Subject: Inspection robot for metro bogies

We equip metro depots, and we need a battery-driven vehicle with a robot arm and a fringe scanner that inspects train undercarriages at night. We expect to take 50 a year, all for one operator's depots.

The gangway beside the train is 850 mm wide, and the platform down to the pit takes 1,300 mm of length and 280 kg. There is no room to turn, yet the vehicle must move straight sideways up to a bogie. It climbs 1 in 12 ramps, drives at 1.2 m/s and passes over cable ducts 60 mm high lying between its wheels.

The tracks stand at two heights, 300 mm apart. One set of taught scan paths must serve both. The centre of the scanner's mounting face must reach 1,300 mm above the floor at the low track and 1,600 mm at the high one. The arm must carry 5 kg, with its centre of mass 50 mm from that face, which follows ISO 9409-1-50-4-M6 so that we can change tools.

It must run for six hours at an average of 400 W from 48 V. It charges itself at our post, which has two contacts, one above the other, 51 mm apart and centred 232 mm above the floor.

Expect brake dust, grease and dripping water. People walk around it, so it must stop for them whichever way it drives. If it dies under a train, nothing may drop, and staff must be able to clear the arm and tow it out.

We aim at 75,000 euros apiece. We understand that you have a machine builder's usual shop, with machining, sheet metal, welding, printing and assembly, and that you buy in castings, forgings, mouldings, extrusions, gears, springs, rubber, electronics and coatings.

# The design

**What two track heights and a narrow gangway demand**

The hard cases are the arm stretched out with 5 kg, the lift raised under it, and a sideways approach. I take 220 kg for the whole machine and 24 kg for the arm; both are estimates until one is weighed.

1. **Four steered, driven wheels.** A base of the permitted 1,300 by 850 mm that turns on the spot needs a circle of √(1,300² + 850²) = 1,553 mm, which the gangway lacks. Mecanum wheels would go sideways, but their open rollers would run in grease and brake dust. So each 240 mm solid tyre steers ±90°, with its middle on the steering axis. The body is 1,140 by 720 mm. The tyre's size keeps the wheel forks 70 mm off the floor, above the 60 mm ducts; a 200 mm tyre would leave them only 50 mm.

2. **A lift under the arm.** The arm alone puts the tool face's centre at 477 + 58 + 64 + 408 + 376 + 102.5 = 1,485.5 mm. A longer arm could reach 1,600 mm, but its shoulder load would grow and every path would need teaching twice. A lift of exactly 300 mm moves the whole arm by the difference between the tracks, so the paths stay the same.

**Holding the scanner still**

3. **Two large rails, no telescope.** The stretched arm loads its shoulder with 9.81 × (5 × 0.96 + 3.5 × 0.82 + 3.5 × 0.6 + 11 × 0.2) = 117 N m; the terms are payload, wrist, forearm and upper arm. The lift's screw stands 130 mm from the arm's axis, so the 48 kg on it add 48 × 9.81 × 0.13 = 61 N m when the arm points away from the screw. Two carriages stand 51 mm apart on each size 20 rail. Each takes (117 + 61) / (2 × 0.051) = 1,750 N, against 12.7 kN static. They stay wholly on the 408 mm rails at both ends of the stroke.

4. **A ball screw with its own brake.** At the rated 1,000 N, the 5 mm lead asks 1,000 × 5 / (2π × 0.9) = 0.88 N m. The 2:1 belt leaves 0.44 N m for a motor of 0.64 N m. About 48 kg hangs on the screw, which is 0.37 N m before friction. A 1.3 N m brake sits on the screw itself, so a broken belt drops nothing.

5. **Preloaded suspension.** Soft springs would let the base sway as the arm moves. Each spring gives 80,000 × 5⁴ / (8 × 41³ × 5) = 18 N/mm. Drawn down by 15 mm, two hold 544 N per wheel, above the average sprung load of about 390 N, or 460 N if the machine weighs 249 kg. With the arm drawn in, the base therefore rests on its stops. It gives at a kerb, and a little with the loaded arm fully out to one side: that adds 117 / (2 × 0.488) = 120 N to each wheel there, which makes 580 N at 249 kg, and more on the battery's side.

**Six joints from two modules**

6. **Our own arm.** The price leaves little room for another maker's margin, and six joints a robot make 300 a year. Three large modules (116 mm across) and three small ones (76 mm) share one layout: frameless motor, hollow 100:1 strain wave reducer with crossed roller bearing, brake, two encoders and drive board. Leads run through the middle, where dirt and trains can't catch them.

| Axis | Needs, holding | Rated / peak |
|---|---|---|
| J1 | no weight on a level floor | 140 / 200 N m |
| J2 | 117 N m | 140 / 200 N m |
| J3 | about 48 N m | 140 / 200 N m |
| J4 | about 10 N m | 14 / 35 N m |
| J5 | about 8 N m | 14 / 35 N m |
| J6 | under 2 N m | 14 / 35 N m |

   The large motor's 2.4 N m × 101 × 0.7 gives 170 N m, and the small one's 0.42 N m gives 30 N m, so the reducers set the continuous ratings.

7. **Brakes that slip.** A spring-driven pin catches a six-pointed star on the motor shaft. Three points would let a braked joint turn by 120° / 101 = 1.2° before the catch; six halve that, but leave the pin as little as 27° of each 60° to drop in. So the controller holds the joints to 50° a second. That gives the pin 27 / (50 × 101) = 5.3 ms, in which its spring's 0.1 N, less 0.026 N of weight where the pin must rise, moves the 2.6 g by 0.074 / 0.0026 × 0.0053² / 2 = 0.4 mm, a fifth of the star's thickness. The star slips at 2 N m, about 200 N m at a large joint. That holds the 117 N m, yet lets staff force a dead arm aside.

8. **Cast housings.** Milling these branched shells from solid wastes most of the block, and die-casting tools don't pay at 50 to 150 of a kind. They are sand cast in A356 round one core, with bores and faces machined. Link tubes are drawn 6061, bonded and locked by pins or screws.

**Wheels, frame and power**

9. **Short wheel motors.** At 280 kg, a 1 in 12 ramp with 3% rolling drag asks 280 × 9.81 × 0.113 / 4 × 0.12 = 9.3 N m per wheel; the gear motor gives 25. Steered square, its rear sweeps about 150 mm from the steering axis, and the bulkhead is 156 mm away. That is why it is only 86 mm long. The axle also carries a flanged steel rail wheel outboard of the rim.

10. **A steel frame.** Aluminium would save mass that the 280 kg limit doesn't require. The price decides for 27 laser-cut S235 plates, welded. The arm and the lift's moving plates are aluminium, since the joints and screw must carry them.

11. **Battery in a drawer.** 48 V × 60 Ah = 2,880 Wh, against 6 × 400 = 2,400 Wh. The 32 kg pack rolls out sideways on runners until a hoist can take it.

12. **Covers without injection moulds.** The top cover is vacuum-formed ABS. Lidar mounts and joint caps are printed in nylon, and the corner lenses in resin. Fifty sets a year don't pay for injection tools.

13. **Leads.** Each arm joint has its own fused pair, so no joint's current crosses another's board. An energy chain crosses the lift stroke. The scanner's data lead lies in loose coils that take up ±175° of turning.

**Making**

- Laser: frame plates, panels, lift cheeks and lid; folded where needed.
- Turning: shafts, flanges, hubs, rims, arm foot and scanner adapter; bearing seats and seal tracks ground where needed.
- Milling: lift table, nut plate, drive plate, wheel carriers, camera housing and projector hood.
- Bought: motors, reducers, bearings, rails, screw, battery, drivers, computers, lidars, guard scanners, cameras, projector, connectors and fasteners.

**Assembly and service**

1. Weld the frame, drill both tower walls in line, and coat it.
2. Lower in the lift; grind its carriage shims to the measured gaps.
3. Fit the battery drawer, suspension, steering and wheels.
4. Fit electronics, top cover, lidars, wheel drivers and end panels.
5. Build and close the joints. Bolt the foot to the lift table, fit the lid, plug in the arm and join it to the foot.
6. Screw on the scanner, closed and calibrated; fit the side panels, each with its guard scanner.

Belt and lift motor are reached through a belly hatch. A wheel unit needs the top cover slid up the column and propped, which is slow, but rare.

**Check against the brief**

- *50 a year:* met by the choice of processes; no part needs a hard mould.
- *850 × 1,300 mm:* met. Length is 1,168 mm over the bumpers; width is 720 + 2 × 50 = 820 mm over the guard scanners on the flanks, and a turning tyre stays within 734 mm. With 15 mm left on each side, driving along the gangway must be tried.
- *280 kg:* estimated at 220 kg, though a first sum over the parts gives about 249 kg; to be weighed.
- *1,300 and 1,600 mm, same paths:* met, with 1,485 and 1,785 mm and a 300 mm stroke.
- *5 kg at 50 mm:* met on the estimated link masses. The machine's centre of mass shifts 117 / (220 × 9.81) = 54 mm; the wheels stand 244 mm out.
- *Tool face:* met, ISO 9409-1-50-4-M6: four M6 on a 50 mm circle, a 63 mm face and a 31.5 mm recess.
- *Six hours at 400 W, 48 V:* met with a new pack, 7.2 hours from full. Once ageing takes it below 2,400 / 2,880 = 83% of its capacity, it misses. Before release the maker's ageing figures must show when the pack is due for renewal, or a larger one is needed.
- *1.2 m/s and 1 in 12:* met, 1.5 m/s and 25 N m per wheel.
- *Sideways travel:* met, ±90° steering.
- *60 mm ducts:* met. The forks clear 70 mm, and the body 65 mm with its springs fully in.
- *Charging post:* contacts match, one above the other, 51 mm apart and centred at 232 mm; docking to be tested.
- *Dust and water:* bands, gaskets and shaft seals are fitted; to be tested.
- *Stopping for people:* missed sideways, and not yet shown lengthwise, where the end scanners' fields must be set from the stopping distance measured at 1.2 m/s. Each end and each flank has a guard scanner in the stop circuit, and the ends have bumpers too. Those on the flanks stand outside the side panels, so that they see along them. With a wheel steered past 20°, speed is safely limited to 0.3 m/s and the lidars watch, but they are not safety devices. A flank's field that stops for people also stops for the bogie, and in the gangway for a wall 15 mm away. Before release it has to be worked out which field holds at which steering angle and distance, and tested with the machine moving sideways up to a bogie. The model has the scanners, but not this switching.
- *Recovery:* "nothing may drop" is missed. Brakes hold without power, but a braked joint can move by 60° / 101 = 0.6° before its star is caught, since the pin may land on top of one point and must then wait for the next. With J2, J3 and J4 all giving, the outstretched tool may sag by 0.0104 × (923 + 515 + 139) = 16 mm; the lengths run from each joint to the tool face. With three points it would be 33 mm. Before release the star's catch, from rest and at 50° a second, and the sag that remains must be tested, and that sag put to the buyer. A key switch frees wheels and steering for towing, with outside 24 V if the battery is flat. The lift is wound by hand, and a dead arm is pushed aside against its slipping brakes. To be tried out.
- *75,000 euros:* not costed; the parts list and the shop hours must be priced before release. The plate frame, shared joint modules, sand castings and covers without injection moulds serve it.

Two more points stay open. The loaded arm fully out may compress the suspension by up to 3 mm, an estimate to be tested; if that spoils scans, the springs need more preload. The arm's end stops are in software only: either a fault there is shown not to overwind the leads or drive the arm into the base, or the joints get hard stops.

design.py (build123d, millimetres) builds the pieces and their assembly, and ends with product, the parts list, where each made piece names the folder of its shop programs. Its other words: bodies: what moves as one, the first standing still; joins: how the copies of a body hold; joints: a tree, each at 0 in the pose drawn; stops: copies that meet at the end of a range; couples: gears, screws, belts and cables; rolls: how it runs on the floor; springs: their two ends; cables: drawn only; order: each copy with the way it comes from, and how far; show: about six seconds of the product at work; along: threaded on before the wire is fixed; yearly: how many are made in a year; spec: the ratings, loads, sizes and flows of such a product; drives: what moves each axis; tools: tool points with their payload. Part 1 of 6:

FILE: design.py
"""Train undercarriage inspection robot: a four-wheel-steered base, a lift, a six-axis arm and a fringe scanner."""
import math
from collections import defaultdict, namedtuple
from functools import cache

from build123d import *


# ---- Body panels
HALF_W, HALF_L = 360, 570
CORNER_X, CORNER_Y = 116, 72  # the cut-off corners
PANEL_T, PANEL_BEND = 2, 2
PANEL_TOP, END_LOW, SKIRT = 443, 168, 98
SEAM_Y, SEAM_GAP = 393, 1  # where side and end panels meet
SEAM_STEP_Y, SEAM_STEP_Z = 488, 378  # above this height the side panels run on toward the corners
SKIRT_Y = 254
ARCH_Y, ARCH_Z, ARCH_R = 385, 150, 84
PANEL_SCREWS = [(380, 418), (346, 243)]  # y, z
HOIST_Y, HOIST_Z, HOIST_HOLE = 280, 408, 40
HOIST_COVER_R, HOIST_PIVOT = 28, 36
BOSS_D, BOSS_L, BOSS_SPIGOT, BOSS_THREAD = 32, 22, 24, 16
LIGHT_Z, LIGHT_H, LIGHT_T, LIGHT_X, LIGHT_Y = 294, 22, 3, 199, 456
LIGHT_SLOT_H, LIGHT_SLOT_END = 10, 9
BUMPER_Z, BUMPER_H, BUMPER_OUT = 174, 18, 14
SONAR_X, SONAR_Z, SONAR_W, SONAR_H, SONAR_PLAY = 171, 350, 68, 46, 0.6
CHARGE_Z, CHARGE_W, CHARGE_H, CHARGE_T = 232, 164, 95, 7
CONTACT_L, CONTACT_W, CONTACT_PITCH = 122, 24, 51
CHARGE_SCREWS = [(x, CHARGE_Z + z) for x in (-73, 73) for z in (-38, 38)]
CHARGE_HOLE = 30
EYE_SENSORS_X, EYE_SCREW_Z, EYE_SCREW_PITCH = (180, 222), 175, 12
RIB_T, RIB_W, RIB_HALF = 3, 38, 175
RIB_SCREWS, RIB_SLOT = [(x, 546) for x in (-140, -60, 60, 140)], 4  # an end panel hangs on its low rib alone, and is unscrewed from below
TOP_RIB_Z, TOP_RIB_END = 425, 446  # 5 clear of the top deck, for the scatter of both weldments
PANEL_BUFFER = (400, 10, 10)  # sponge rubber between the panel and the top deck's edge, squeezed by 2
BUMPER_RIB_Z, BUMPER_RIB_T, BUMPER_RIB_W, BUMPER_FEET = 184, 5, 34, (48, 76)
RIM_SEAL_W, RIM_SEAL_T = 4, 3  # foam, squeezed by a third

# ---- Top cover and what stands on it
COVER_T, COVER_LOW, COVER_TOP, COVER_EDGE = 4, 445, 497, 14  # the edges are rounded for the hot sheet
COVER_HALF_W, COVER_HALF_L, COVER_CORNER = 335, 524, 95
PLINTH_TOP, PLINTH_FOOT, PLINTH_HEAD = 515, (243, 275), (228, 250)
OPENING_W, OPENING_Y, OPENING_R, RAIL_NOTCH = 230, (-70, 199), 7, (256, 28)  # 4 to 6 mm clear of the lift's column
WIPER_T, WIPER_HALF_W, WIPER_LAP, WIPER_PLAY = 3, 138, 12, 0.3
COVER_SCREWS_Y = (-130, 170)
LID_Z, LID_T, LID_HALF_W, LID_HALF_L, LID_CORNER = 520, 5, 160, 212, (64, 48)
PAD_T, PAD_INSET, PAD_PLAY = 4, 4, 1  # the pressure pad under the lid
WINDING_HOLE, WINDING_KEY = 10, (6, 8)  # a long hexagon key reaches the ball screw through the lid
PROP_L, PROPS_STOWED = 200, [(x, y) for x in (325, 342) for y in (-212, 212)]  # for service they carry the raised cover on the tower walls
STOP_AT, LAMP_AT, BUTTON_HOLE = (-252, -432), (-252, 478), 22.3
STOP_PROPS = [(STOP_AT[0] + x, STOP_AT[1] - 18) for x in (-40, 40)]  # two posts under the cover take the blow on the button
CONTROLS_X, CONTROLS_Z = {"power": 110, "reset": 66, "raise": 22, "charge": -22, "release": -66, "service": -110}, 395  # in the far end
PEDESTAL_Y, PEDESTAL_D, PEDESTAL_H, PEDESTAL_POSTS = -445, 176, 86, 116
PEDESTAL_RIB_W, PEDESTAL_RIB_OUT, PEDESTAL_LID_PCD = 48, 114, 160
DOME_D = 88
TURRET_Y, TURRET_D, TURRET_FOOT, TURRET_H, TURRET_ROOF = 482, 112, 24, 122, 9
TURRET_POST_W, TURRET_POST = 52, (46, 84)
TURRET_PCD, TURRET_ANGLES = 95, (25, 155, 225, 315)  # its four posts keep off the cover's rounded edge
LIDAR_D, LIDAR_H, LIDAR_PCD = 76, 94, 56
CABLE_HOLE = 20
POST_D, POST_NECK, POST_PILOT, POST_PLAY, MOUNT_T = 18, 12, 8, 0.3, 4  # the lidars stand on steel posts that pass through the cover

# ---- Welded frame
PLATE_T, TOP_DECK_T, TOWER_T = 4, 5, 8
FRAME_HALF_W = HALF_W - PANEL_T
BAY_Y = 228  # the middle bay lies between the bulkheads
BELLY_TOP = SKIRT + PLATE_T
WHEEL_DECK_Z, TOP_DECK_Z = 292, 433
FRAME_TOP = TOP_DECK_Z + TOP_DECK_T
POST_L = COVER_TOP - COVER_T - FRAME_TOP
DECK_INSET, CORNER_PLATE_Y = 10, 440
WEB_X, WEB_END, GUSSET_X = 156, 490, 78
TOWER_X, TOWER_Y = 140, (-150, 190)
TOWER_SCREWS = [(side * y, z) for side in (-1, 1) for y, z in ((185, 138), (170, 412))]
TOWER_RIB_W, TOWER_RIB_TOP, TOWER_RIB_Y = 25, 505, 38  # a rib on each side of a rail
NOSE_Y, NOSE_HALF, NOSE_LOW = 501, 135, 135
TOW_X, TOW_W, TOW_T, TOW_LOW, TOW_SCREWS_Z = 100, 34, 10, 84, (170, 200)
GUARD_SCREWS = [(-18, 150), (18, 150)]
FLANK_LEAD = (18, 180)  # here the lead of a flank's guard scanner passes the side panel
FANS, FAN_SIZE, FAN_T, FAN_PITCH, FILTER_T = [(285, -145), (285, 70)], 120, 25, 105, 8  # in the belly pan, under the electronics
VENT_W, VENT_PITCH, OUTLET_L = 8, 12, 140  # the air leaves by slots in the wheel decks, between the drivers
DRIVER_X, DRIVER_Y, DRIVER_SIZE = 45, 318, (50, 110, 100)
HUB_Y, HUB_SIZE = 450, (50, 90, 36)
NOSE_SLOT, NOSE_SLOT_Y, BUMPER_LEAD_X = (88, 11, 5), 515, -36  # for the leads to the sensors under the deck
CABLE_WINDOW, CABLE_WINDOW_AT = (120, 48, 15), (-50, 456)
GRIP_D, GRIP_BORE, TOWER_GRIP = 18, 14, (206, 446)  # the leads to the lift pass the tower wall here
HATCH_W, HATCH_Y, HATCH_LAP = 106, (-172, 8), (5, 18)  # under the lift's belt
HATCH_T, HATCH_CUP, HATCH_DRAIN = 3, (66, 10), 6
HATCH_SCREWS = [(x, y) for x in (-35, 35) for y in (HATCH_Y[0] - HATCH_LAP[1] / 2, HATCH_Y[1] + HATCH_LAP[1] / 2)]
CLINCH_HOLE = 8.7  # for a self-clinching nut M6
EAR_T, EAR_L = 3.5, 12  # the feet of the bought electronic units

# ---- Wheel units; along the axle, sizes count outward from the steering axis
WHEEL_X, WHEEL_Y = 244, 388
TYRE_D, TYRE_W, TYRE_SEAT, TREADS = 240, 52, 150, 18
AXLE_Z = TYRE_D / 2
DRUM_D, DRUM_END, NECK_D, NECK_END = 146, 54, 50, 71
RAIL_WHEEL_D, RAIL_FLANGE_D, RAIL_WHEEL_END, WHEEL_CAP_D, WHEEL_CAP_SEAT = 80, 90, 99, 36, 92
AXLE_D, AXLE_HUB_D, AXLE_DRIVE_D, AXLE_IN, AXLE_THREAD = 25, 22, 20, -92, (-56, -44)
WHEEL_BEARING = (25, 52, 15)  # 6205
BEARINGS_AT, RIM_WEB = (-46, 27), 46
KEY_W, KEY_L, KEY_SUNK, KEY_FIT, KEYS_AT = 6, 32, 3.5, 0.03, (-74, 65)  # DIN 6885 A in P9 seats
FORK_T, FORK_W, FORK_LEG, FORK_TOP, FORK_BEND, FORK_NOSE, FORK_CHAMFER, FORK_PILOT = 8, 100, -50, 274, 18, 40, 18, 30.4
HUB_D, HUB_SPIGOT, HUB_FLANGE, HUB_PCD = 64, 60, 96, 80
WHEEL_MOTOR_L = 86
WHEEL_LEADS = ((7.5, 2.5), (4.5, -4.5))  # a wheel motor's power and encoder cable: diameter, place in the steering bore
STEER_BODY, STEER_FLANGE, STEER_PCD, STEER_OUT_PCD, STEER_PILOT, STEER_BORE = 86, 110, 98, 54, 30, 18
CARRIER_Z, CARRIER_T, CARRIER_W = 318, 12, 112
ROD_D, ROD_Y, ROD_L, ROD_FLATS = 20, 86, 156, (17, 8)
BUSH_D, BUSH_L, BUSH_COLLAR = 30, 88, (48, 6)
BUMP = 15  # 550 N of preload a wheel holds the base on its stops; it gives at a kerb, and up to 3 mm with the loaded arm fully out
SPRING_D, SPRING_WIRE, SPRING_COILS, SPRING_FREE = 46, 5, 5, 117
SPRING_CAP_T, SPRING_CAP_R, SPRING_CAP_SCREWS = 5, 28, [(-32, 0), (32, 0)]
ROD_Z = WHEEL_DECK_Z + PLATE_T
BUSH_Z = ROD_Z
SPRING_Z = CARRIER_Z + CARRIER_T + BUSH_COLLAR[1]
SPRING_L = FRAME_TOP - SPRING_Z

# ---- Lift
STROKE = 300
ARM_Y = 100
CHEEK_X, CHEEK_T, CHEEK_W, CHEEK_LOW = 94, 15, 180, 108
TABLE_TOP, TABLE_T = 477, 20
COLUMN_Y, COLUMN_Z, COLUMN_SCREW_Y, COLUMN_SCREWS_Z, COLUMN_LAP = (-66, 195), (200, 515.5), 80, (230, 430), 8
TABLE_SCREWS, NUT_PLATE_SCREWS, LID_SCREWS = (-65, -32, 32, 65), (-65, 65), (-55, 55)  # along y from the arm
RAIL_L, RAIL_H, RAIL_PITCH, RAIL_SCREWS = 408, 15.5, 60, 7
BLOCK_Z, BLOCK_SPACING, BLOCK_L, BLOCK_W, BLOCK_H, BLOCK_PITCH = 458, 51, 47.3, 59, 28, 49  # two short carriages on each rail
BLOCK_HOLES = [(u * BLOCK_PITCH / 2, v * BLOCK_SPACING / 2) for u in (-1, 1) for v in (-1, 1)]
SHIM_T = TOWER_X - CHEEK_X - CHEEK_T - BLOCK_H  # ground at assembly to the gap and the lean of its welded wall
LIFT_STOP_Y, LIFT_BUFFER_Z, LIFT_BUFFER_D, LIFT_BUFFER_STUD = 44, 136, 20, 8
LIFT_STOPS_Z = (LIFT_BUFFER_Z - LIFT_BUFFER_D, LIFT_BUFFER_Z + STROKE + LIFT_BUFFER_D)
SCREW_Y, SCREW_TOP, SCREW_LEAD = -30, 519, 5
NUT_PLATE_Z, NUT_PLATE_T, NUT_D, NUT_PCD = 186, 15, 28, 38
DRIVE_PLATE_Z, DRIVE_PLATE_T, DRIVE_PLATE = 152, 10, (148, -186, 12)
DRIVE_POSTS, DRIVE_POST_HOLE = [(x, y) for x in (-64, 64) for y in (-174, 0)], 8  # the screw finds its line before the posts are tightened
SUPPORT_PILOT, SUPPORT_PCD, SUPPORT_FLANGE, SUPPORT_SPIGOT, JOURNAL_L, LOCK_NUT_H = 36, 44, 10, 17, 36, 8  # FK12, and the standard screw end for it
DRIVE_TOP = DRIVE_PLATE_Z + DRIVE_PLATE_T
JOURNAL_END = DRIVE_TOP - SUPPORT_SPIGOT - LOCK_NUT_H
SCREW_SHOULDER = JOURNAL_END + JOURNAL_L
LIFT_MOTOR_PILOT, LIFT_MOTOR_PCD = 50, 70
BELT_PITCH, BELT_W, MOTOR_TEETH, SCREW_TEETH, BELT_CENTRES = 5, 15, 20, 40, 98.71  # HTD 5M, 70 teeth
PULLEY_L, PULLEY_MIDDLE, SHAFT_FLAT = 28, 18, 1
BELT_Z = JOURNAL_END - PULLEY_L + PULLEY_MIDDLE  # the screw's pulley has its hub below, the motor's above
LIFT_MOTOR_Y = SCREW_Y - BELT_CENTRES
SLIDE_PLATE, SLIDE_T, SLIDE_IN, SLIDE_OUT = (100, 72, 6), 5, 8, 2  # the motor slides in to shed its belt, and out to tighten it
SLIDE_SCREWS = [(x, y) for x in (-41, 41) for y in (-18, 18)]
BRAKE_D, BRAKE_T, BRAKE_HUB, BRAKE_PCD = 56, 14, (20, 10), 48  # on the screw itself, so that the lift doesn't hang on the belt
BRAKE_PLATE, BRAKE_POSTS, BRAKE_POST_L = (104, 60, 3), [(-45, 0), (45, 0)], 45
BRAKE_Z = DRIVE_PLATE_Z - BRAKE_POST_L - BRAKE_PLATE[2]
CHAIN_T, CHAIN_W, CHAIN_ROOM, CHAIN_R, CHAIN_END_L, CHAIN_SCREWS_X = 12.5, 32, (25, 9), 38, 24, (-22, 22)  # energy chain
CHAIN_FIXED_Y, CHAIN_FIXED_Z, CHAIN_BEND_Z, CHAIN_HOLE = 221, 302, 149, 30
CHAIN_MOVING_Y = CHAIN_FIXED_Y - 2 * CHAIN_R

# ---- Battery and electronics
BATTERY, BATTERY_X = (180, 410, 280), -242
BATTERY_SOCKET, BATTERY_SOCKET_AT, BATTERY_TONGUE, BATTERY_PLUG_H = (50, 60, 16), (-285, -104), (36, 46, 12), 22
TRAY_T, TRAY_SIDE, TRAY_LIP, BATTERY_HOLE, BATTERY_FOOT = 2, 46, 30, 7, 20
TRAY_Z = BELLY_TOP + 8  # the tray hangs on its runners, clear of the pan
RUNNER, RUNNER_Z, RUNNER_SCREWS_X, RUNNER_SLOT = (200, 45, 12.7), TRAY_Z + 25, (-75, 0, 75), 4
RUNNER_SHIM, RUNNER_PLAY = (180, 40, 2), 0.3  # each shim is picked from 0.5 to 4 thick, so that the welded bay leaves the runners 0.6 in all
RUNNER_X = BATTERY_X - BATTERY_FOOT / 2
BATTERY_SCREWS = [(BATTERY_X - BATTERY[0] / 2 - 11, y) for y in (-150, 150)]
BATTERY_TOP = TRAY_Z + TRAY_T + BATTERY[2]
BRACKET_T, BRACKET_W, BRACKET_LEG, BRACKET_HOLE = 2, 30, 34, 20
BOARD_PLATE, BOARD_PLATE_Z, UNIT_H = (384, 300, 5), 275, 110
UNITS = {  # y, z, width, depth
    "Vision computer": (-115, 345, 90, 165), "Arm controller": (-25, 345, 70, 150), "Base controller": (45, 345, 50, 120),
    "Ethernet switch": (97, 345, 34, 90), "Radio router": (141, 345, 34, 90),
    "Fuse block": (-157, 203, 50, 45), "Backup contactor": (-105, 203, 44, 60), "Main contactor": (-48, 203, 60, 75), "Safety relay": (10, 203, 45, 115),
    "Converter 24 V": (62, 203, 50, 110), "Converter 12 V": (112, 203, 40, 100), "Lift driver": (160, 203, 46, 110),
}

# ---- Arm. In a joint's own frame z = 0 is the seam, z points to the cap and x into the side branch.
UPPER_ARM, FOREARM, TOOL_LENGTH = 408, 376, 46
POSE = (7, 46, -76, -121, -95, 77)  # J1 to J6
FOOT_H, FOOT_D, FOOT_T, FOOT_PCD, FOOT_PILOT = 58, 170, 12, 140, 60
FOOT_BORE, FOOT_FLOOR, ARM_SOCKET, ARM_PLUG = 40, 6, (32, 58), (44, 22)  # the arm's connector: diameter and length of each half
UPPER_TUBE_D, UPPER_TUBE_WALL, UPPER_TUBE_END, COLLAR_H, COLLAR_SEAT, COLLAR_SCREW_Z = 76, 4, 74, 11, 17, 4.5
FOREARM_D, FOREARM_WALL, FOREARM_OFFSET, FOREARM_SOCKET = 62, 2.5, 51, 20
LINK_PIN, LINK_PIN_L, LOCK_HOLE = 4, 6, 5.1  # pins and screws that clock and lock the bonded tubes
ELBOW_REACH, ELBOW_WALL, ELBOW_NECK, WRIST_FLARE = 100, 4.5, 49, 26
# The sections that steer the elbow's skin: x and z on the inside of the bend, x and z on its outside, width.
ELBOW_ROWS = [(55.5, -9.5, -55.5, -9.5, 111), (56, -17, -56, -50, 112), (60, -20, -40, -90, 108), (72, -20, 25, -84, 80), (86, -20, 65, -82, 62), (100, -20, 100, -82, 62)]
CAP_SLANT, CAP_WALL, GASKET_T, GASKET_GAP = 12, 2.5, 3, 2  # foam, squeezed by a third
HOUSING_FACE, OUTPUT_FACE, BLEND = 1, 4, 5
APRON, APRON_Z, APRON_SLOPE = 1, 28, 26  # the swelling low on the base joint, which rises toward its branch
ZERO_MARK = (2, 0.5, 4)  # diameter, depth, height
END_FLOAT, FLOATING_FIT = 1, 0.02  # the rear bearing locates the motor shaft; the front one slides in its seat, against a wave washer
RATIO, STAR_POINTS, STAR_T, STAR_KEY = 100, 6, 2, 4
# The brake star slips between two bronze washers, at 2 N m in a large joint and 0.3 in a small one: 200 and 30 N m at the link
FRICTION_UP, FRICTION_T, CLUTCH_SPRING_H, TAIL_PITCH = 0.5, 1, 1.5, 0.75
# The brake pin is borne at both ends, in its solenoid and in the casing's web, and meets the star with a hard sleeve on a cushion of 1500 N/mm.
# At the reducers' full speed a large star brings 0.08 J and a small one 0.04: at most 580 N, and 475 MPa in the pin
BRAKE_PIN_D, BRAKE_PIN_HOLE, BRAKE_PIN_IN, CUSHION_D, BRAKE_SLEEVE_D, BRAKE_SLEEVE_L = 3, 3.2, 2.5, 6, 8, 4
RETAINER_T, SEAL_W, SEAL_WALL_Z, SEAL_SKIRT = 1.5, 4, (0.2, 1.5), (1.5, 3.5)
WAVE_KEY, WAVE_KEY_L, WAVE_KEY_SUNK = 3, 8, 1.8  # DIN 6885 A
STANDOFF_L, BOARD_T, POST_ANGLES, BRAKE_ANGLE, READER_ANGLE, LEAD_ANGLE = 15, 1.6, (30, 150, 270), -45, 205, 45
# Heights behind the motor casing's web
CARRIER_UP, DISC_T, TRACK_H, RING_HUB, READER, READER_PITCH, BRAKE_STROKE = 10.5, 3, 4, (4, 5), (8, 14, 5), 9, 2.5
STAR_UP = FRICTION_UP + FRICTION_T
MOTOR_RING_UP = STAR_UP + STAR_T + FRICTION_T + CLUTCH_SPRING_H
LEAD_HOLE, RING_SCREW_ANGLE = 5.5, 172
BOARD_UP, READER_LEAD_ANGLE = CARRIER_UP + DISC_T + STANDOFF_L, READER_ANGLE + 45

# A coupling: a spigot in a bore, a ring of radial countersunk screws, and a rubber band over them
Coupling = namedtuple("Coupling", "name outside seat spigot deep band screws m length at")
WIDE = Coupling("Wide", outside=111, seat=107, spigot=98, deep=10, band=9.5, screws=12, m=3, length=10, at=3.9)
LINK = Coupling("Link", outside=99, seat=95, spigot=87, deep=10, band=12, screws=8, m=4, length=10, at=5.2)
WRIST = Coupling("Wrist", outside=71, seat=68, spigot=60, deep=8, band=9, screws=6, m=3, length=10, at=3.9)
FOOT_SEAM = WIDE._replace(name="Foot", outside=118, band=TABLE_TOP + FOOT_H - LID_Z - LID_T + 0.3)  # its thick band presses on the lid, and seals the gap round the foot

Joint = namedtuple("Joint", "name d length wall branch_z rim coupling nose seat ring_end casing_d bolts bolt_m bolt_l bolt_pcd reducer_flange reducer_d reducer_end "
                   "output_d output_m output_l output_pcd output_wall pilot teeth_d wave_seat wave_z flange_floor dish stator_d stack winding gap_d rotor_bore stack_z web "
                   "bearing shaft_bore tube_d tube_end tube_bore skirt_bore posts star_d star_root pin_r encoder_d board_d board_hole "
                   "seal clip retainer_d retainer_m retainer_l retainer_pcd lead_d lead_slot clutch_newtons "
                   "preload coil")
LARGE = Joint(  # J1 to J3
    "Large", d=116, length=138, wall=4, branch_z=64, rim=110, coupling=WIDE,
    nose=110, seat=23, ring_end=36, casing_d=94, bolts=12, bolt_m=4, bolt_l=20, bolt_pcd=102, reducer_flange=(11, 19), reducer_d=88, reducer_end=42,
    output_d=76, output_m=5, output_l=14, output_pcd=57, output_wall=10, pilot=44, teeth_d=63.5, wave_seat=30, wave_z=(17, 31), flange_floor=-3, dish=86,
    stator_d=85, stack=23, winding=5.5, gap_d=63, rotor_bore=51, stack_z=50.5, web=(81, 90), bearing=(25, 37, 7), shaft_bore=20.5,
    tube_d=19, tube_end=18, tube_bore=15, skirt_bore=80, posts=86, star_d=42, star_root=34, pin_r=23, encoder_d=34, board_d=94, board_hole=22,
    seal=(35, 42), clip=(28.6, 1.5, 5), retainer_d=54, retainer_m=3, retainer_l=10, retainer_pcd=46, lead_d=2.2, lead_slot=(8, 40), clutch_newtons=360,
    preload=(31, 36.5, 60), coil=(25, -9.5, 11))
SMALL = Joint(  # J4 to J6
    "Small", d=76, length=108, wall=3.5, branch_z=48, rim=78, coupling=WRIST,
    nose=70, seat=17, ring_end=28, casing_d=57, bolts=8, bolt_m=3, bolt_l=16, bolt_pcd=64, reducer_flange=(8, 14), reducer_d=53, reducer_end=28,
    output_d=46, output_m=3, output_l=10, output_pcd=38, output_wall=7, pilot=30, teeth_d=35.6, wave_seat=20, wave_z=(13, 22), flange_floor=-1, dish=48,
    stator_d=50, stack=14, winding=4, gap_d=35, rotor_bore=26, stack_z=34, web=(53.5, 60), bearing=(17, 26, 5), shaft_bore=13.5,
    tube_d=12.5, tube_end=12, tube_bore=10, skirt_bore=46, posts=51, star_d=33, star_root=26, pin_r=18.5, encoder_d=26, board_d=58, board_hole=13,
    seal=(22, 28), clip=(19, 1.2, 4), retainer_d=36, retainer_m=2, retainer_l=6, retainer_pcd=31, lead_d=1.3, lead_slot=(5, 22.5), clutch_newtons=75,
    preload=(21.5, 25.5, 30), coil=(18, -6.5, 15))
# The sockets on a drive board: where the leads leave the plug, the way it faces (degrees), whether it stands upright, the leads' height, the holes for its pegs
Socket = namedtuple("Socket", "x y facing upright high pegs", defaults=[()])
PEG_D, PEG_BACK = 1.7, 9.32  # Molex Nano-Fit
CONTACT_IN = 8  # a lead runs this far into a lying plug, to its contact
BOARD_SOCKETS = {
    LARGE: {"supply": Socket(-19, 0, 0, False, 3), "motor": Socket(26.5, 28.5, 0, False, 3), "CAN in": Socket(-26, -13, -90, True, 7.3), "CAN out": Socket(-16, -20, -90, True, 7.3),
            "brake": Socket(28, -28, -45, True, 8), "motor encoder": Socket(-14, -38, -90, True, 6.3), "output encoder": Socket(-35, -20, 180, True, 6.3)},
    SMALL: {"supply": Socket(11, 9, 90, False, 3, (-1.25, 1.25)), "motor": Socket(0, 24, 90, True, 9.8), "CAN in": Socket(-22, 3, 180, True, 7.3), "CAN out": Socket(-22, -5, 180, True, 7.3),
            "brake": Socket(16, -16, -45, True, 8), "motor encoder": Socket(-9, -21.5, -90, True, 6.3), "output encoder": Socket(-18.5, -14, 180, True, 6.3),
            "button": Socket(-10, -12, -90, True, 6.3)},
}
Housing = namedtuple("Housing", "name joint coupling reach root")
BASE_HOUSING = Housing("Base joint housing", LARGE, WIDE, reach=70, root=111)
LINK_HOUSING = Housing("Arm joint housing", LARGE, LINK, reach=78, root=110)
WRIST_HOUSING = Housing("Wrist joint housing", SMALL, WRIST, reach=54.5, root=71)
UPPER_TUBE_L = UPPER_ARM - 2 * (LINK_HOUSING.reach + COLLAR_H - COLLAR_SEAT)
FOREARM_TUBE_L = FOREARM - ELBOW_REACH - WRIST_HOUSING.reach - WRIST_FLARE
TOOL_D, TOOL_FACE_D, TOOL_PCD, TOOL_RECESS, TOOL_PIN, TOOL_PIN_DEPTH, TOOL_SOCKET_Z = 72, 63, 50, 31.5, 6, 7, -23  # ISO 9409-1-50-4-M6

# ---- Scanner; x points at the train, z = 0 is the tool flange
CAMERA_BOX_X, CAMERA_BOX_W, CAMERA_BOX_H, CAMERA_FLOOR, SCANNER_WALL = (-112, 56), 112, 52, 12, 8
CAMERA_BOX_R, CAMERA_BOX_CHAMFER, PILOT_H, WINDOW_SEAT, SCANNER_DECK_T = 10, 5, 4, 2.5, 3
HOOD_X, HOOD_W, HOOD_H, HOOD_CHAMFER, HOOD_ROOM, END_PLATE_T = (-114, 58), 118, (40, 52), 5, (90, 37), 3  # the top rises to the front
HOOD_SCREW_SEAT = 42
HOOD_BRIDGE = (14, 30)  # a rib across the channel's rear end
ADAPTER_D, ADAPTER_BORE, ADAPTER_T, ADAPTER_PCD, ADAPTER_ANGLES = 94, 24, 6, 84, (60, 164, -164, -60)  # the scanner comes off it closed
ADAPTER_ROOM = (152, 96, 11)
HOOD_Z = CAMERA_BOX_H + SCANNER_DECK_T
HOOD_SCREWS = [(x, y) for x in (-30, 38) for y in (-51, 51)]
END_PLATE_SCREWS = [(y, z) for y in (-51, 51) for z in (8, 28)]
BRIDGE_SCREWS = [(-31, 35), (31, 35)]
CAMERA_Y, CAMERA_X, CAMERA_Z, CAMERA_L, LENS_L, WINDOW_D = 31, -4, 28, 42, 46, 30
CAMERA_SCREWS_X, PROJECTOR_SCREWS, PROJECTOR_Z = (CAMERA_X - 34, CAMERA_X - 14), [(-60, -20), (20, 20)], 18
SOCKET_PLATE, SOCKET_PLATE_SCREWS, SOCKETS_Y, SOCKET_Z = (84, 32, 3), (-37, 37), (-22, 0, 22), 28
HOOD_SOCKETS_Y, HOOD_SOCKET_Z, SOCKET_L = (-18, 12), 22, 7

# ---- Standard screws: pitch, cap head, key, clearance hole
PITCH = {2: 0.4, 3: 0.5, 4: 0.7, 5: 0.8, 6: 1, 8: 1.25, 16: 2}
CAP_HEAD = {2: 3.8, 3: 5.5, 4: 7, 5: 8.5, 6: 10, 8: 13}
KEY = {2: 1.5, 3: 2.5, 4: 3, 5: 4, 6: 5, 8: 6}
CLEAR = {2: 2.4, 3: 3.4, 4: 4.5, 5: 5.5, 6: 6.6, 8: 9}
SUNK_HEAD = 2.24  # ISO 10642 head, in diameters
SLIDE_FIT, SPIGOT_FIT, GLUE_FIT, PRESS_FIT, BEARING_FIT, DOWEL_FIT = 0.04, 0.08, 0.06, 0.07, 0.01, 0.02  # on the diameter
STRETCH = 0.022  # rubber rings are that much smaller than their seats

UP, DOWN = (0, 0, 1), (0, 0, -1)
ON_BASE, HANGING = (Align.CENTER, Align.CENTER, Align.MIN), (Align.CENTER, Align.CENTER, Align.MAX)


# ================================================================ Shared features
def aim(point, way, x=None):
    """A place whose z points along way: out of a hole, or toward a screw's head."""
    return Location(Plane(origin=point, z_dir=way, x_dir=x))


def polar(radius, angle):
    return radius * math.cos(math.radians(angle)), radius * math.sin(math.radians(angle))


def bolt_circle(pcd, count, z, way=UP, start=0):
    return [aim((*polar(pcd / 2, start + 360 * k / count), z), way) for k in range(count)]


def radial(d, count, z, start=0):
    return [aim((*polar(d / 2, start + 360 * k / count), z), (*polar(1, start + 360 * k / count), 0)) for k in range(count)]


def spots(points, z, way=UP):
    return [aim((x, y, z), way) for x, y in points]


def chamfered(points):
    """An outline in which a third number breaks that corner by so much."""
    out = []
    for before, here, after in zip([points[-1], *points], points, [*points[1:], points[0]]):
        if len(here) == 2:
            out.append(here)
            continue
        for other in (before, after):
            share = here[2] / math.dist(here[:2], other[:2])
            out.append((here[0] + (other[0] - here[0]) * share, here[1] + (other[1] - here[1]) * share))
    return out


def outline(points, plane=Plane.XY, radius=0):
    with BuildSketch(plane) as sketch:
        with BuildLine():
            Polyline(*chamfered(points), close=True)
        make_face()
        if radius:
            fillet(sketch.vertices(), radius)
    return sketch.sketch


def turned(profile):
    """The solid of a half section of radii and heights."""
    with BuildPart() as part:
        revolve(outline(profile, Plane.XZ), Axis.Z)
    return part.part


def sleeve(bore, outside, z0, z1, edge=0):
    corners = [(bore / 2, z0), (outside / 2, z0), (outside / 2, z1), (bore / 2, z1)]
    return [(*c, edge) if edge and c[0] else c for c in corners]


def core_size(m):
    return round(round((m - PITCH[m]) * 20) / 20, 2)


@cache
def bore(d, deep):
    return turned(sleeve(0, d, -deep, 0))


@cache
def tapped(m, deep):
    """A blind thread, with the drilled hole under it."""
    r, floor = core_size(m) / 2, deep + 3 * PITCH[m]
    return turned([(0, 0), (m / 2, 0), (m / 2, -deep), (r, -deep), (r, -floor), (0, -floor - 0.6 * r)])


@cache
def countersunk(m, deep, below=0):
    head, r = SUNK_HEAD * m / 2 + below, CLEAR[m] / 2
    return turned([(0, 0), (head, 0), (r, r - head), (r, -deep), (0, -deep)])


def drill(tool, places):
    with Locations(*places):
        add(tool, mode=Mode.SUBTRACT)


def threads(m, deep, places, pitch=None):
    """The tapped holes of a bought unit, for the parts list."""
    return [{"male": False, "d": m, "pitch": pitch or PITCH[m], "from": list(p.position), "to": list((p * Pos(0, 0, -deep)).position)} for p in places]


def stud(m, z0, z1, pitch=None):
    return [{"male": True, "d": m, "pitch": pitch or PITCH[m], "from": [0, 0, z0], "to": [0, 0, z1]}]


# ================================================================ Standard parts
@cache
def make_screw(kind, m, length):
    r, tip = m / 2, min(0.12 * m, 0.6)
    shank = [(0, -length), (r, -length, tip)]
    head, top, key = {
        "ISO4762": ([(r, 0), (CAP_HEAD[m] / 2, 0), (CAP_HEAD[m] / 2, m, 0.1 * m), (0, m)], m, KEY[m]),
        "ISO10642": ([(r, r - SUNK_HEAD * r), (SUNK_HEAD * r, 0), (0, 0)], 0, 0.6 * m),
        "ISO7380": ([(r, 0), (0.95 * m, 0), (0.95 * m, 0.08 * m), (0.78 * m, 0.33 * m), (0.4 * m, 0.55 * m), (0, 0.55 * m)], 0.55 * m, 0.6 * m),
        "ISO4026": ([(r, 0), (0, 0)], 0, 0.5 * m),
    }[kind]
    with BuildPart() as screw:
        revolve(outline(shank + head, Plane.XZ), Axis.Z)
        with BuildSketch(Plane.XY.offset(top)):
            RegularPolygon(key / 2, 6, major_radius=False)
        extrude(amount=-0.45 * m, mode=Mode.SUBTRACT)
    return screw.part


def make_tapping_screw():
    with BuildPart() as screw:
        revolve(outline([(0, -9.5), (1.45, -7.5), (1.45, 0), (2.8, 0), (2.8, 2.2, 0.9), (0, 2.2)], Plane.XZ), Axis.Z)
        with Locations((0, 0, 2.2)):
            Box(3, 0.7, 2, mode=Mode.SUBTRACT)
            Box(0.7, 3, 2, mode=Mode.SUBTRACT)
    return screw.part


def make_nut(m, flats, high):
    with BuildPart() as nut:
        with BuildSketch():
            RegularPolygon(flats / 2, 6, major_radius=False)
            Circle(m / 2, mode=Mode.SUBTRACT)
        extrude(amount=high)
    return nut.part


def make_clinch_nut():
    return turned([(3, -0.9), (CLINCH_HOLE / 2, -0.9), (CLINCH_HOLE / 2, 0), (5.5, 0), (5.5, 4), (3, 4)])


def make_lock_nut_m8():
    with BuildPart() as nut:
        add(make_nut(8, 13, 6.8))
        add(turned([(4, 6.8), (6.1, 6.8), (6.1, 9.2, 0.9), (4, 9.2)]))  # the collar with its nylon ring
    return nut.part


def make_dowel_pin(d, length):
    return turned(sleeve(0, d, 0, length, d / 10))


def make_standoff(m, length, flats):
    with BuildPart() as post:
        with BuildSketch():
            RegularPolygon(flats / 2, 6, major_radius=False)
        extrude(amount=length)
        add(bore(m, 8))
        drill(bore(m, 2 * m + 2), [Pos(0, 0, length)])
    return post.part


def standoff_threads(m, length):
    return stud(m, 0, -8) + threads(m, 2 * m + 2, [Pos(0, 0, length)])


def ring_split(size):
    return size[0] + 0.32 * (size[1] - size[0])


def make_inner_ring(size):
    return turned([(size[0] / 2, 0, 0.3), (ring_split(size) / 2, 0), (ring_split(size) / 2, size[2]), (size[0] / 2, size[2], 0.3)])


def make_outer_ring(size):
    return turned([(ring_split(size) / 2 + 0.25, 0), (size[1] / 2, 0, 0.3), (size[1] / 2, size[2], 0.3), (ring_split(size) / 2 + 0.25, size[2])])


# ================================================================ Arm: housings, caps and couplings
def branch(housing):
    """The end face of a housing's side branch, z outward."""
    return aim((housing.reach, 0, housing.joint.branch_z), (1, 0, 0), UP)


def rim_plane(j, above=0):
    slant = math.radians(CAP_SLANT)
    return Plane((0, 0, j.rim), x_dir=(math.cos(slant), 0, math.sin(slant)), z_dir=(-math.sin(slant), 0, math.cos(slant))).offset(above)


def coupling_screws(c, below=0):
    return radial(c.seat - 2 * below, c.screws, -c.at, 180 / c.screws)


def socket_profile(c):
    """The female half of a coupling, from the band's seat round the end face into the bore."""
    return [(c.seat / 2, -c.band), (c.seat / 2, 0), (c.spigot / 2, 0, 0.4), (c.spigot / 2, -c.deep - 0.5)]


def spigot_profile(c):
    return [((c.spigot - SPIGOT_FIT) / 2, -c.deep, 0.6), ((c.spigot - SPIGOT_FIT) / 2, 0)]


def drill_socket(c, at=Location()):
    drill(countersunk(c.m, (c.seat - c.spigot) / 2 + 0.3, 0.2), [at * p for p in coupling_screws(c)])


def tap_spigot(c, inside):
    drill(bore(c.m, (c.seat - inside) / 2 + 0.3), coupling_screws(c))


def cut_socket(c, at):
    with Locations(at):
        add(turned([(0, -c.deep - 0.5), (0, 8), (c.seat, 8), (c.seat, -c.band), *socket_profile(c)]), mode=Mode.SUBTRACT)
    drill_socket(c, at)


def apron(j, front):
    with BuildPart() as swelling:
        add(turned(sleeve(0, j.d + 2 * APRON, front, j.branch_z)))
        split(bisect_by=Plane.XY.offset(APRON_Z).rotated((0, -APRON_SLOPE, 0)), keep=Keep.BOTTOM)
    return swelling.part


def zero_mark(j):
    """A joint is mastered with a screw of its coupling in line with this dimple."""
    return radial(j.d, 1, ZERO_MARK[2], 180 - 180 / j.coupling.screws)


def housing_skin(housing, front, end, back):
    """Drum and side branch, blended into each other."""
    j, c = housing.joint, housing.coupling
    taper = (c.outside - housing.root) / 2 / (housing.reach - c.band)
    with BuildPart() as skin:
        add(turned(sleeve(0, j.d, front, back)).rotate(Axis.Z, 180))
        with Locations(branch(housing)):
            add(turned([(0, -housing.reach), (housing.root / 2, -housing.reach), (housing.root / 2 + taper * (housing.reach + end), end), (0, end)]))
        fillet(skin.edges().filter_by(GeomType.BSPLINE), BLEND)
        if housing is BASE_HOUSING:
            add(apron(j, front))
    return skin.part


def housing_room(housing, stock, prints):
    """The hollow inside a housing, with so much stock left on the bores and running so far out of the three mouths."""
    j, c = housing.joint, housing.coupling
    nose, pilot, inside, neck = j.nose / 2 + 0.2 - stock, j.casing_d / 2 - stock, j.d / 2 - j.wall, c.spigot / 2 - 2
    with BuildPart() as side:
        with Locations(branch(housing)):
            add(turned([(0, -housing.reach), (housing.root / 2 - j.wall - 1, -housing.reach), (c.outside / 2 - j.wall - 1, -c.band - 6), (neck, -c.band - 2), (neck, prints), (0, prints)]).rotate(Axis.Z, 90))
        add(turned(sleeve(0, j.d - 1, -prints, j.ring_end)), mode=Mode.SUBTRACT)
    with BuildPart() as room:
        add(turned([(0, -prints), (nose, -prints), (nose, j.seat - stock), (pilot, j.seat - stock), (pilot, j.ring_end), (inside, j.ring_end), (inside, j.length + prints), (0, j.length + prints)]).rotate(Axis.Z, 180))
        add(side.part)
    return room.part


def reducer_bolts(j, z):
    return bolt_circle(j.bolt_pcd, j.bolts, z, DOWN, 180 / j.bolts)


@cache
def make_joint_housing(housing):
    j = housing.joint
    with BuildPart() as part:
        add(housing_skin(housing, HOUSING_FACE, 0, j.length))
        split(bisect_by=rim_plane(j), keep=Keep.BOTTOM)
        add(housing_room(housing, 0, 5), mode=Mode.SUBTRACT)
        cut_socket(housing.coupling, branch(housing))
        drill(bore(j.bolt_m, j.ring_end - j.seat), reducer_bolts(j, j.seat))
        drill(bore(*ZERO_MARK[:2]), zero_mark(j))
    return part.part


def posts(j, z):
    return [aim((*polar(j.posts / 2, a), z), UP) for a in POST_ANGLES]


def cap_seat(j):
    return j.web[1] + BOARD_UP + BOARD_T + STANDOFF_L


def make_joint_cap(j):
    r, low, edge = j.d / 2, j.rim - j.d / 4, j.d / 19
    with BuildPart() as cap:
        add(turned([(0, low), (r, low), (r - 0.5, j.length - 14), (r - 2, j.length), (0, j.length)]))
        fillet(cap.edges().sort_by(Axis.Z)[-1], edge)
        with BuildPart() as bead:  # a bead runs round the lower edge
            add(turned(sleeve(0, j.d + 1.6, low, j.length)))
            split(bisect_by=rim_plane(j, GASKET_GAP + 2), keep=Keep.BOTTOM)
        add(turned([(0, low), (r - j.wall, low), (r - j.wall, j.length - 14), (r - 1.5 - j.wall, j.length - CAP_WALL, edge / 2), (0, j.length - CAP_WALL)]), mode=Mode.SUBTRACT)
        split(bisect_by=rim_plane(j, GASKET_GAP), keep=Keep.TOP)
        with Locations(*posts(j, cap_seat(j))):
            Cylinder(4.5, j.length - 1 - cap_seat(j), align=ON_BASE)
        drill(bore(j.posts - 14, 0.6), [Pos(0, 0, j.length)])  # sunken middle panel
        drill(countersunk(3, 6), posts(j, j.length))
    return cap.part


def make_cap_gasket(j):
    stretch = 1 / math.cos(math.radians(CAP_SLANT))
    with BuildPart() as gasket:
        with BuildSketch():
            Ellipse(j.d / 2 * stretch, j.d / 2)
            Ellipse((j.d / 2 - j.wall) * stretch, j.d / 2 - j.wall, mode=Mode.SUBTRACT)
        extrude(amount=GASKET_T)
    return gasket.part


def band_profile(c):
    inside, over = round(2 * c.seat * (1 - STRETCH)) / 4, 0 if c is LINK else 0.5
    return sleeve(2 * inside, c.outside, -c.band, over)


def make_seal_band(c):
    with BuildPart() as band:
        revolve(outline(band_profile(c), Plane.XZ), Axis.Z)
    return band.part


# ================================================================ Arm: the inside of a joint
def skirt_end(j):
    return j.web[1] + CARRIER_UP + 1


def motor_casing_profile(j):
    front, body, seat, width = j.reducer_flange[1], (j.casing_d - SPIGOT_FIT) / 2, j.bearing[1] - BEARING_FIT, j.bearing[2]
    stack_end, stator, winding = j.stack_z + j.stack, (j.stator_d + GLUE_FIT) / 2, j.stator_d / 2 - 1
    return [(j.reducer_d / 2, front, 0.4), (j.nose / 2, front, 0.3), (j.nose / 2, j.seat, 0.4), (body, j.seat), (body, skirt_end(j), 0.6), (j.skirt_bore / 2, skirt_end(j), 0.3),
            (j.skirt_bore / 2, j.web[1]), (seat / 2 - 1.5, j.web[1]), (seat / 2 - 1.5, j.web[0] + width), (seat / 2, j.web[0] + width), (seat / 2, j.web[0], 0.3),
            (winding, j.web[0]), (winding, stack_end), (stator, stack_end), (stator, j.reducer_end + SEAL_WALL_Z[1], 0.4), (j.reducer_d / 2, j.reducer_end + SEAL_WALL_Z[1])]


def retainer_screws(j, z, way=DOWN):
    return bolt_circle(j.retainer_pcd, 3, z, way, LEAD_ANGLE + 60)


def brake_pin_hole(j):
    return spots([polar(j.pin_r, BRAKE_ANGLE)], j.web[1])


def make_motor_casing(j):
    with BuildPart() as casing:
        revolve(outline(motor_casing_profile(j), Plane.XZ), Axis.Z)
        drill(bore(CLEAR[j.bolt_m], j.seat - j.reducer_flange[1]), reducer_bolts(j, j.reducer_flange[1]))
        drill(tapped(3, 7), posts(j, skirt_end(j)))
        drill(bore(j.retainer_m, j.web[1] - j.web[0]), retainer_screws(j, j.web[0]))
        drill(bore(BRAKE_PIN_HOLE, j.web[1] - j.web[0]), brake_pin_hole(j))
        with BuildSketch(Plane.XY.offset(j.web[0] - 1)):  # the stator's leads lie in this slot while the casing passes the housing's pilot
            with Locations(polar(j.lead_slot[1] + j.lead_slot[0], LEAD_ANGLE)):
                SlotCenterToCenter(2 * j.lead_slot[0], j.lead_slot[0], rotation=LEAD_ANGLE)
        extrude(amount=j.length, mode=Mode.SUBTRACT)
    return casing.part


def make_bearing_retainer(j):
    """It clamps the rear bearing's outer ring against the casing's shoulder."""
    with BuildPart() as retainer:
        with BuildSketch():
            Circle(j.retainer_d / 2)
            Circle(j.bearing[1] / 2 - 1.5, mode=Mode.SUBTRACT)
        extrude(amount=RETAINER_T)
        drill(bore(CLEAR[j.retainer_m], RETAINER_T), retainer_screws(j, 0))
    return retainer.part


def seal_z(j):
    return j.reducer_end + SEAL_WALL_Z[1] - 1 - SEAL_W


def seal_wall_profile(j):
    front, back = (j.reducer_end + z for z in SEAL_WALL_Z)
    seat, rim, skirt, lip = (j.seal[1] - SLIDE_FIT) / 2, j.reducer_d / 2 - 0.2, (j.stator_d + GLUE_FIT + PRESS_FIT) / 2, j.seal[0] / 2 + 1
    return [(seat, seal_z(j), 0.3), (j.seal[1] / 2 + 2, seal_z(j), 0.3), (j.seal[1] / 2 + 2, front), (rim, front), (rim, back), (skirt, back), (skirt, back + SEAL_SKIRT[1], 0.4),
            (j.stator_d / 2 - SEAL_SKIRT[0], back + SEAL_SKIRT[1]), (j.stator_d / 2 - SEAL_SKIRT[0], back), (lip, back), (lip, back - 1), (seat, back - 1)]


def make_seal_wall(j):
    """With its shaft seal it keeps the reducer's grease from the motor, the brake and the encoders."""
    with BuildPart() as wall:
        revolve(outline(seal_wall_profile(j), Plane.XZ), Axis.Z)
    return wall.part


def make_shaft_seal(j):
    shaft, outside = j.seal[0] / 2, j.seal[1] / 2
    return turned([(shaft, 1), (shaft + 1, 0.5), (shaft + 1, 0), (outside, 0), (outside, SEAL_W, 0.3), (shaft + 0.6, SEAL_W)])


def shaft_end(j):
    return j.web[1] + MOTOR_RING_UP + TRACK_H


def tail_d(j):
    return j.bearing[0] - 1


def motor_shaft_profile(j):
    (journal, _, width), bore_r, collar = j.bearing, j.shaft_bore / 2, j.seal[0] / 2
    journal, shoulder, wave = (journal + BEARING_FIT) / 2, ring_split(j.bearing) / 2 - 0.2, (j.wave_seat - SLIDE_FIT) / 2
    rotor, tail, stack_end, front = (j.rotor_bore - GLUE_FIT) / 2, tail_d(j) / 2, j.stack_z + j.stack, OUTPUT_FACE + width
    return [(bore_r, OUTPUT_FACE), (journal, OUTPUT_FACE, 0.4), (journal, front), (shoulder, front), (shoulder, front + 0.5), (wave, front + 1.2),
            (wave, j.wave_z[1]), (collar, j.wave_z[1], 0.4), (collar, j.stack_z - 3), (rotor + 2, j.stack_z - 3), (rotor + 2, j.stack_z), (rotor, j.stack_z), (rotor, stack_end, 0.5),
            (shoulder, stack_end), (shoulder, j.web[0]), (journal, j.web[0]), (journal, j.web[0] + width - 0.3), (tail, j.web[0] + width - 0.3),
            (tail, shaft_end(j), 0.4), (bore_r, shaft_end(j))]


def tail_thread(j):
    return j.web[1] + MOTOR_RING_UP - 1, shaft_end(j)


def clip_groove(j):
    return j.wave_z[0] - j.clip[1] - 0.1, j.wave_z[0]


def wave_key_seat(j):
    return aim((j.wave_seat / 2 - WAVE_KEY_SUNK, 0, sum(j.wave_z) / 2), (1, 0, 0), UP)


def make_wave_key(less=0):
    with BuildPart() as key:
        with BuildSketch():
            SlotOverall(WAVE_KEY_L, WAVE_KEY - less)
        extrude(amount=WAVE_KEY)
    return key.part


def make_motor_shaft(j):
    with BuildPart() as shaft:  # the tail is threaded for the encoder ring
        revolve(outline(motor_shaft_profile(j), Plane.XZ), Axis.Z)
        add(turned(sleeve(j.clip[0], j.wave_seat + 1, *clip_groove(j))), mode=Mode.SUBTRACT)
        drill(make_wave_key(KEY_FIT), [wave_key_seat(j)])
        with Locations((j.bearing[0] / 2, 0, j.web[1] + FRICTION_UP)):  # slot for the friction washers' tongues
            Box(j.bearing[0] / 2, STAR_KEY, j.length, align=ON_BASE, mode=Mode.SUBTRACT)
    return shaft.part

def make_circlip(j):
    inner, thick, lug = j.clip[0] / 2, *j.clip[1:]
    with BuildPart() as ring:
        with BuildSketch():
            with Locations((0, 0.13 * lug)):
                Circle(inner + 0.52 * lug)
            with Locations((0, -0.6 * inner)):
                Rectangle(3 * lug, inner, align=(Align.CENTER, Align.MAX))
            Circle(inner + lug, mode=Mode.INTERSECT)
            Circle(inner, mode=Mode.SUBTRACT)
            Rectangle(lug, 2 * inner, align=(Align.CENTER, Align.MAX), mode=Mode.SUBTRACT)
            with Locations(*[(side * lug, 1 - inner - lug / 2) for side in (-1, 1)]):
                Circle(1, mode=Mode.SUBTRACT)  # for the pliers
        extrude(amount=thick)
    return ring.part


def output_bolts(j, z):
    return bolt_circle(j.output_pcd, j.bolts, z, DOWN)


def output_flange_profile(j):
    c, seat, width, pilot = j.coupling, j.bearing[1] + FLOATING_FIT, j.bearing[2], (j.pilot - SLIDE_FIT) / 2
    return [(j.dish / 2, -c.deep), *spigot_profile(c), (c.seat / 2, 0), (c.seat / 2, OUTPUT_FACE, 0.5), (pilot, OUTPUT_FACE), (pilot, OUTPUT_FACE + width, 0.4),
            (seat / 2, OUTPUT_FACE + width, 0.3), (seat / 2, OUTPUT_FACE - END_FLOAT), (j.tube_end / 2, OUTPUT_FACE - END_FLOAT),
            (j.tube_end / 2, j.flange_floor), (j.dish / 2, j.flange_floor)]


def make_output_flange(j):
    with BuildPart() as flange:
        revolve(outline(output_flange_profile(j), Plane.XZ), Axis.Z)
        drill(bore(CLEAR[j.output_m], OUTPUT_FACE - j.flange_floor), output_bolts(j, j.flange_floor))
        tap_spigot(j.coupling, j.dish)
    return flange.part


def make_preload_washer(j):
    return turned(sleeve(*j.preload[:2], 0, END_FLOAT))


def cable_tube_profile(j):
    end, top = (j.tube_end - GLUE_FIT) / 2, j.web[1] + CARRIER_UP + DISC_T + 1 + TRACK_H + RING_HUB[1]
    return [(j.tube_bore / 2, j.flange_floor, 0.3), (end, j.flange_floor, 0.3), (end, OUTPUT_FACE - END_FLOAT), (j.tube_d / 2, OUTPUT_FACE - END_FLOAT),
            (j.tube_d / 2, shaft_end(j) - 1), (end, shaft_end(j) - 1), (end, top, 0.3), (j.tube_bore / 2, top, 0.3)]


def make_cable_tube(j):
    with BuildPart() as tube:
        revolve(outline(cable_tube_profile(j), Plane.XZ), Axis.Z)
    return tube.part


def make_brake_star(j):
    with BuildPart() as star:
        with BuildSketch() as plan:
            Circle(j.star_root / 2)
            with PolarLocations(j.star_root / 2, STAR_POINTS, start_angle=BRAKE_ANGLE + 180 / STAR_POINTS):
                RectangleRounded(j.star_d - j.star_root, j.star_d / 9, 1)
            Circle(tail_d(j) / 2 + 0.1, mode=Mode.SUBTRACT)
        extrude(amount=STAR_T)
    return star.part


def make_friction_washer(j):
    with BuildPart() as washer:
        with BuildSketch():
            Circle(j.encoder_d / 2 - 1)
            with BuildSketch(mode=Mode.SUBTRACT):
                Circle(tail_d(j) / 2 + 0.1)
                with Locations((j.shaft_bore / 2, 0)):  # the tongue that drives it
                    Rectangle(4, STAR_KEY - 0.2, align=(Align.MIN, Align.CENTER), mode=Mode.SUBTRACT)
        extrude(amount=FRICTION_T)
    return washer.part


def clutch_spacer_size(j):
    return tail_d(j), round(2 * ring_split(j.bearing) - 1) / 2, j.web[1] + FRICTION_UP - j.web[0] - j.bearing[2]


def make_clutch_spacer(j):
    inside, outside, high = clutch_spacer_size(j)
    return turned(sleeve(inside + 0.1, outside, 0, high))


def make_clutch_spring(j):
    return turned(sleeve(tail_d(j) + 0.5, j.encoder_d - 3, 0, CLUTCH_SPRING_H))


def reader_place(j, z):
    return Rot(0, 0, READER_ANGLE) * Pos(j.encoder_d / 2 + 0.3 + READER[0] / 2, 0, z)


def reader_screws(z):
    return spots([(0, -READER_PITCH / 2), (0, READER_PITCH / 2)], z)


def encoder_carrier_profile(j):
    pilot = (j.skirt_bore - SLIDE_FIT) / 2
    return [(j.tube_end / 2 + 1, 0), (pilot, 0, 0.3), (pilot, 1), (j.casing_d / 2, 1), (j.casing_d / 2, DISC_T, 0.3), (j.tube_end / 2 + 1, DISC_T, 0.3)]


def reader_lead(j):
    return polar(j.encoder_d / 2 + 4.5, READER_LEAD_ANGLE)


def make_encoder_carrier(j):
    with BuildPart() as carrier:
        revolve(outline(encoder_carrier_profile(j), Plane.XZ), Axis.Z)
        drill(bore(CLEAR[3], DISC_T), posts(j, DISC_T))
        drill(bore(CLEAR[2], DISC_T), [reader_place(j, 0) * p for p in reader_screws(DISC_T)])
        drill(bore(6, DISC_T), spots([polar(j.pin_r, BRAKE_ANGLE)], DISC_T))  # M6 x 0.5 for the brake solenoid
        drill(bore(LEAD_HOLE, DISC_T), spots([reader_lead(j)], DISC_T))
    return carrier.part


def make_drive_board(j):
    with BuildPart() as board:
        with BuildSketch():
            Circle(j.board_d / 2)
            Circle(j.board_hole / 2, mode=Mode.SUBTRACT)
        extrude(amount=BOARD_T)
        drill(bore(3.2, BOARD_T), posts(j, BOARD_T))
        for socket in (socket for socket in BOARD_SOCKETS[j].values() if socket.pegs):
            drill(bore(PEG_D, BOARD_T), spots([(socket.x + x, socket.y - PEG_BACK) for x in socket.pegs], BOARD_T))
    return board.part


def make_circular_spline(j):
    wall = OUTPUT_FACE + j.output_wall
    with BuildPart() as spline:
        revolve(outline([(j.pilot / 2, OUTPUT_FACE, 0.4), (j.output_d / 2, OUTPUT_FACE, 0.4), (j.output_d / 2, j.wave_z[1] + 1), (j.teeth_d / 2 + 0.2, j.wave_z[1] + 1),
                         (j.teeth_d / 2 + 0.2, wall), (j.pilot / 2, wall)], Plane.XZ), Axis.Z)
        drill(bore(j.output_m, j.output_wall - 1), output_bolts(j, OUTPUT_FACE))
    return spline.part


def make_reducer_bearing(j):
    (front, back), r, inside = j.reducer_flange, (j.reducer_d - 0.02) / 2, j.output_d / 2 + 0.2
    with BuildPart() as ring:
        revolve(outline([(inside, OUTPUT_FACE + 1), (r, OUTPUT_FACE + 1, 0.5), (r, front), (j.nose / 2, front, 0.3), (j.nose / 2, back, 0.3), (r, back),
                         (r, j.reducer_end - 3), (inside, j.reducer_end - 3)], Plane.XZ), Axis.Z)
        drill(bore(CLEAR[j.bolt_m], back - front), reducer_bolts(j, front))
    return ring.part


def make_flexspline(j):
    r, brim, start = j.teeth_d / 2, j.reducer_end - 3, OUTPUT_FACE + j.output_wall + 1
    return turned([(r - 0.5, start), (r, start), (r, brim), (j.reducer_d / 2 - 0.2, brim), (j.reducer_d / 2 - 0.2, j.reducer_end, 0.5), (j.output_d / 2, j.reducer_end),
                   (j.output_d / 2, brim + 0.5), (r - 0.5, brim + 0.5)])


def make_wave_generator(j):
    (z0, z1), r, hub = j.wave_z, j.teeth_d / 2 - 0.7, j.wave_seat / 2 + 3
    with BuildPart() as generator:
        add(turned([(j.wave_seat / 2, z0, 0.3), (r, z0, 0.4), (r, z1 - 3, 0.4), (hub, z1 - 3), (hub, z1), (j.wave_seat / 2, z1, 0.2)]))
        Box(j.wave_seat / 2 + WAVE_KEY - WAVE_KEY_SUNK + 0.2, WAVE_KEY, z1, align=(Align.MIN, Align.CENTER, Align.MIN), mode=Mode.SUBTRACT)
    return generator.part


def make_stator(j):
    r, inside, coil = j.stator_d / 2, j.gap_d / 2, j.stator_d / 2 - 2
    return turned([(inside, 0), (inside + 1, 0), (inside + 1, -j.winding, 1.2), (coil, -j.winding, 1.2), (coil, 0), (r, 0), (r, j.stack, 0.3), (coil, j.stack),
                   (coil, j.stack + j.winding, 1.2), (inside + 1, j.stack + j.winding, 1.2), (inside + 1, j.stack), (inside, j.stack)])


def make_rotor(j):
    return turned(sleeve(j.rotor_bore, j.gap_d - 1.2, 0, j.stack, 0.3))


def make_motor_ring(j):
    """It is also the nut that sets the brake's slip torque."""
    with BuildPart() as ring:
        add(turned(sleeve(tail_d(j), j.encoder_d, 0, TRACK_H, 0.3)))
        drill(bore(2, 2), bolt_circle((tail_d(j) + j.encoder_d) / 2, 2, TRACK_H, UP, 90))  # for the pin spanner
    return ring.part


def ring_screw(j):
    return radial(j.tube_end + 2 * RING_HUB[0], 1, TRACK_H + RING_HUB[1] / 2, RING_SCREW_ANGLE)


def make_output_ring(j):
    with BuildPart() as ring:
        add(turned(sleeve(j.tube_end, j.encoder_d, 0, TRACK_H, 0.3)))
        add(turned(sleeve(j.tube_end, j.tube_end + 2 * RING_HUB[0], TRACK_H, TRACK_H + RING_HUB[1])))
        drill(bore(3, RING_HUB[0] + 0.5), ring_screw(j))
    return ring.part


def make_encoder_head(hole):
    with BuildPart() as head:
        Box(*READER, align=ON_BASE)
        chamfer(head.edges().filter_by(Axis.Z).group_by(Axis.X)[-1], 1.2)
        drill(bore(hole, READER[2]), reader_screws(READER[2]))
    return head.part


def make_tube_bush(j):
    return turned(sleeve(j.tube_end + 0.04, j.tube_end + 2.08, 0, DISC_T))


def make_lead_bush():
    return turned(sleeve(3.8, LEAD_HOLE + 0.4, -DISC_T, 0, 0.3))


def make_wave_washer():
    return turned(sleeve(4.3, 9, 0, 0.5))


# Heights from the solenoid's seat; the pin is drawn in, as it stands while the joint has power
PIN_TIP, SLEEVE_LOW, PIN_HEAD = -CARRIER_UP - DISC_T - BRAKE_PIN_IN, STAR_UP + STAR_T + 0.5 - CARRIER_UP - DISC_T, (BRAKE_STROKE + 0.5, BRAKE_STROKE + 5.5)


def make_brake_solenoid():
    guide, floor = BRAKE_PIN_D / 2 + 0.05, PIN_HEAD[0] - BRAKE_STROKE
    return turned([(guide, -DISC_T), (3, -DISC_T), (3, 0), (5, 0), (5, 12, 0.6), (0, 12), (0, PIN_HEAD[1]), (2.55, PIN_HEAD[1]), (2.55, floor), (guide, floor)])


def make_brake_cushion():
    return turned(sleeve(BRAKE_PIN_D, CUSHION_D, SLEEVE_LOW, SLEEVE_LOW + BRAKE_SLEEVE_L))


def brake_sleeve_profile():
    return sleeve(CUSHION_D, BRAKE_SLEEVE_D, SLEEVE_LOW, SLEEVE_LOW + BRAKE_SLEEVE_L, 0.15)


def make_brake_sleeve():
    with BuildPart() as wear_sleeve:  # hard, it takes the blow of the star
        revolve(outline(brake_sleeve_profile(), Plane.XZ), Axis.Z)
    return wear_sleeve.part


def make_brake_pin():
    return turned([(0, PIN_TIP), (BRAKE_PIN_D / 2, PIN_TIP, 0.4), (BRAKE_PIN_D / 2, PIN_HEAD[0]), (2.5, PIN_HEAD[0]), (2.5, PIN_HEAD[1]), (0, PIN_HEAD[1])])
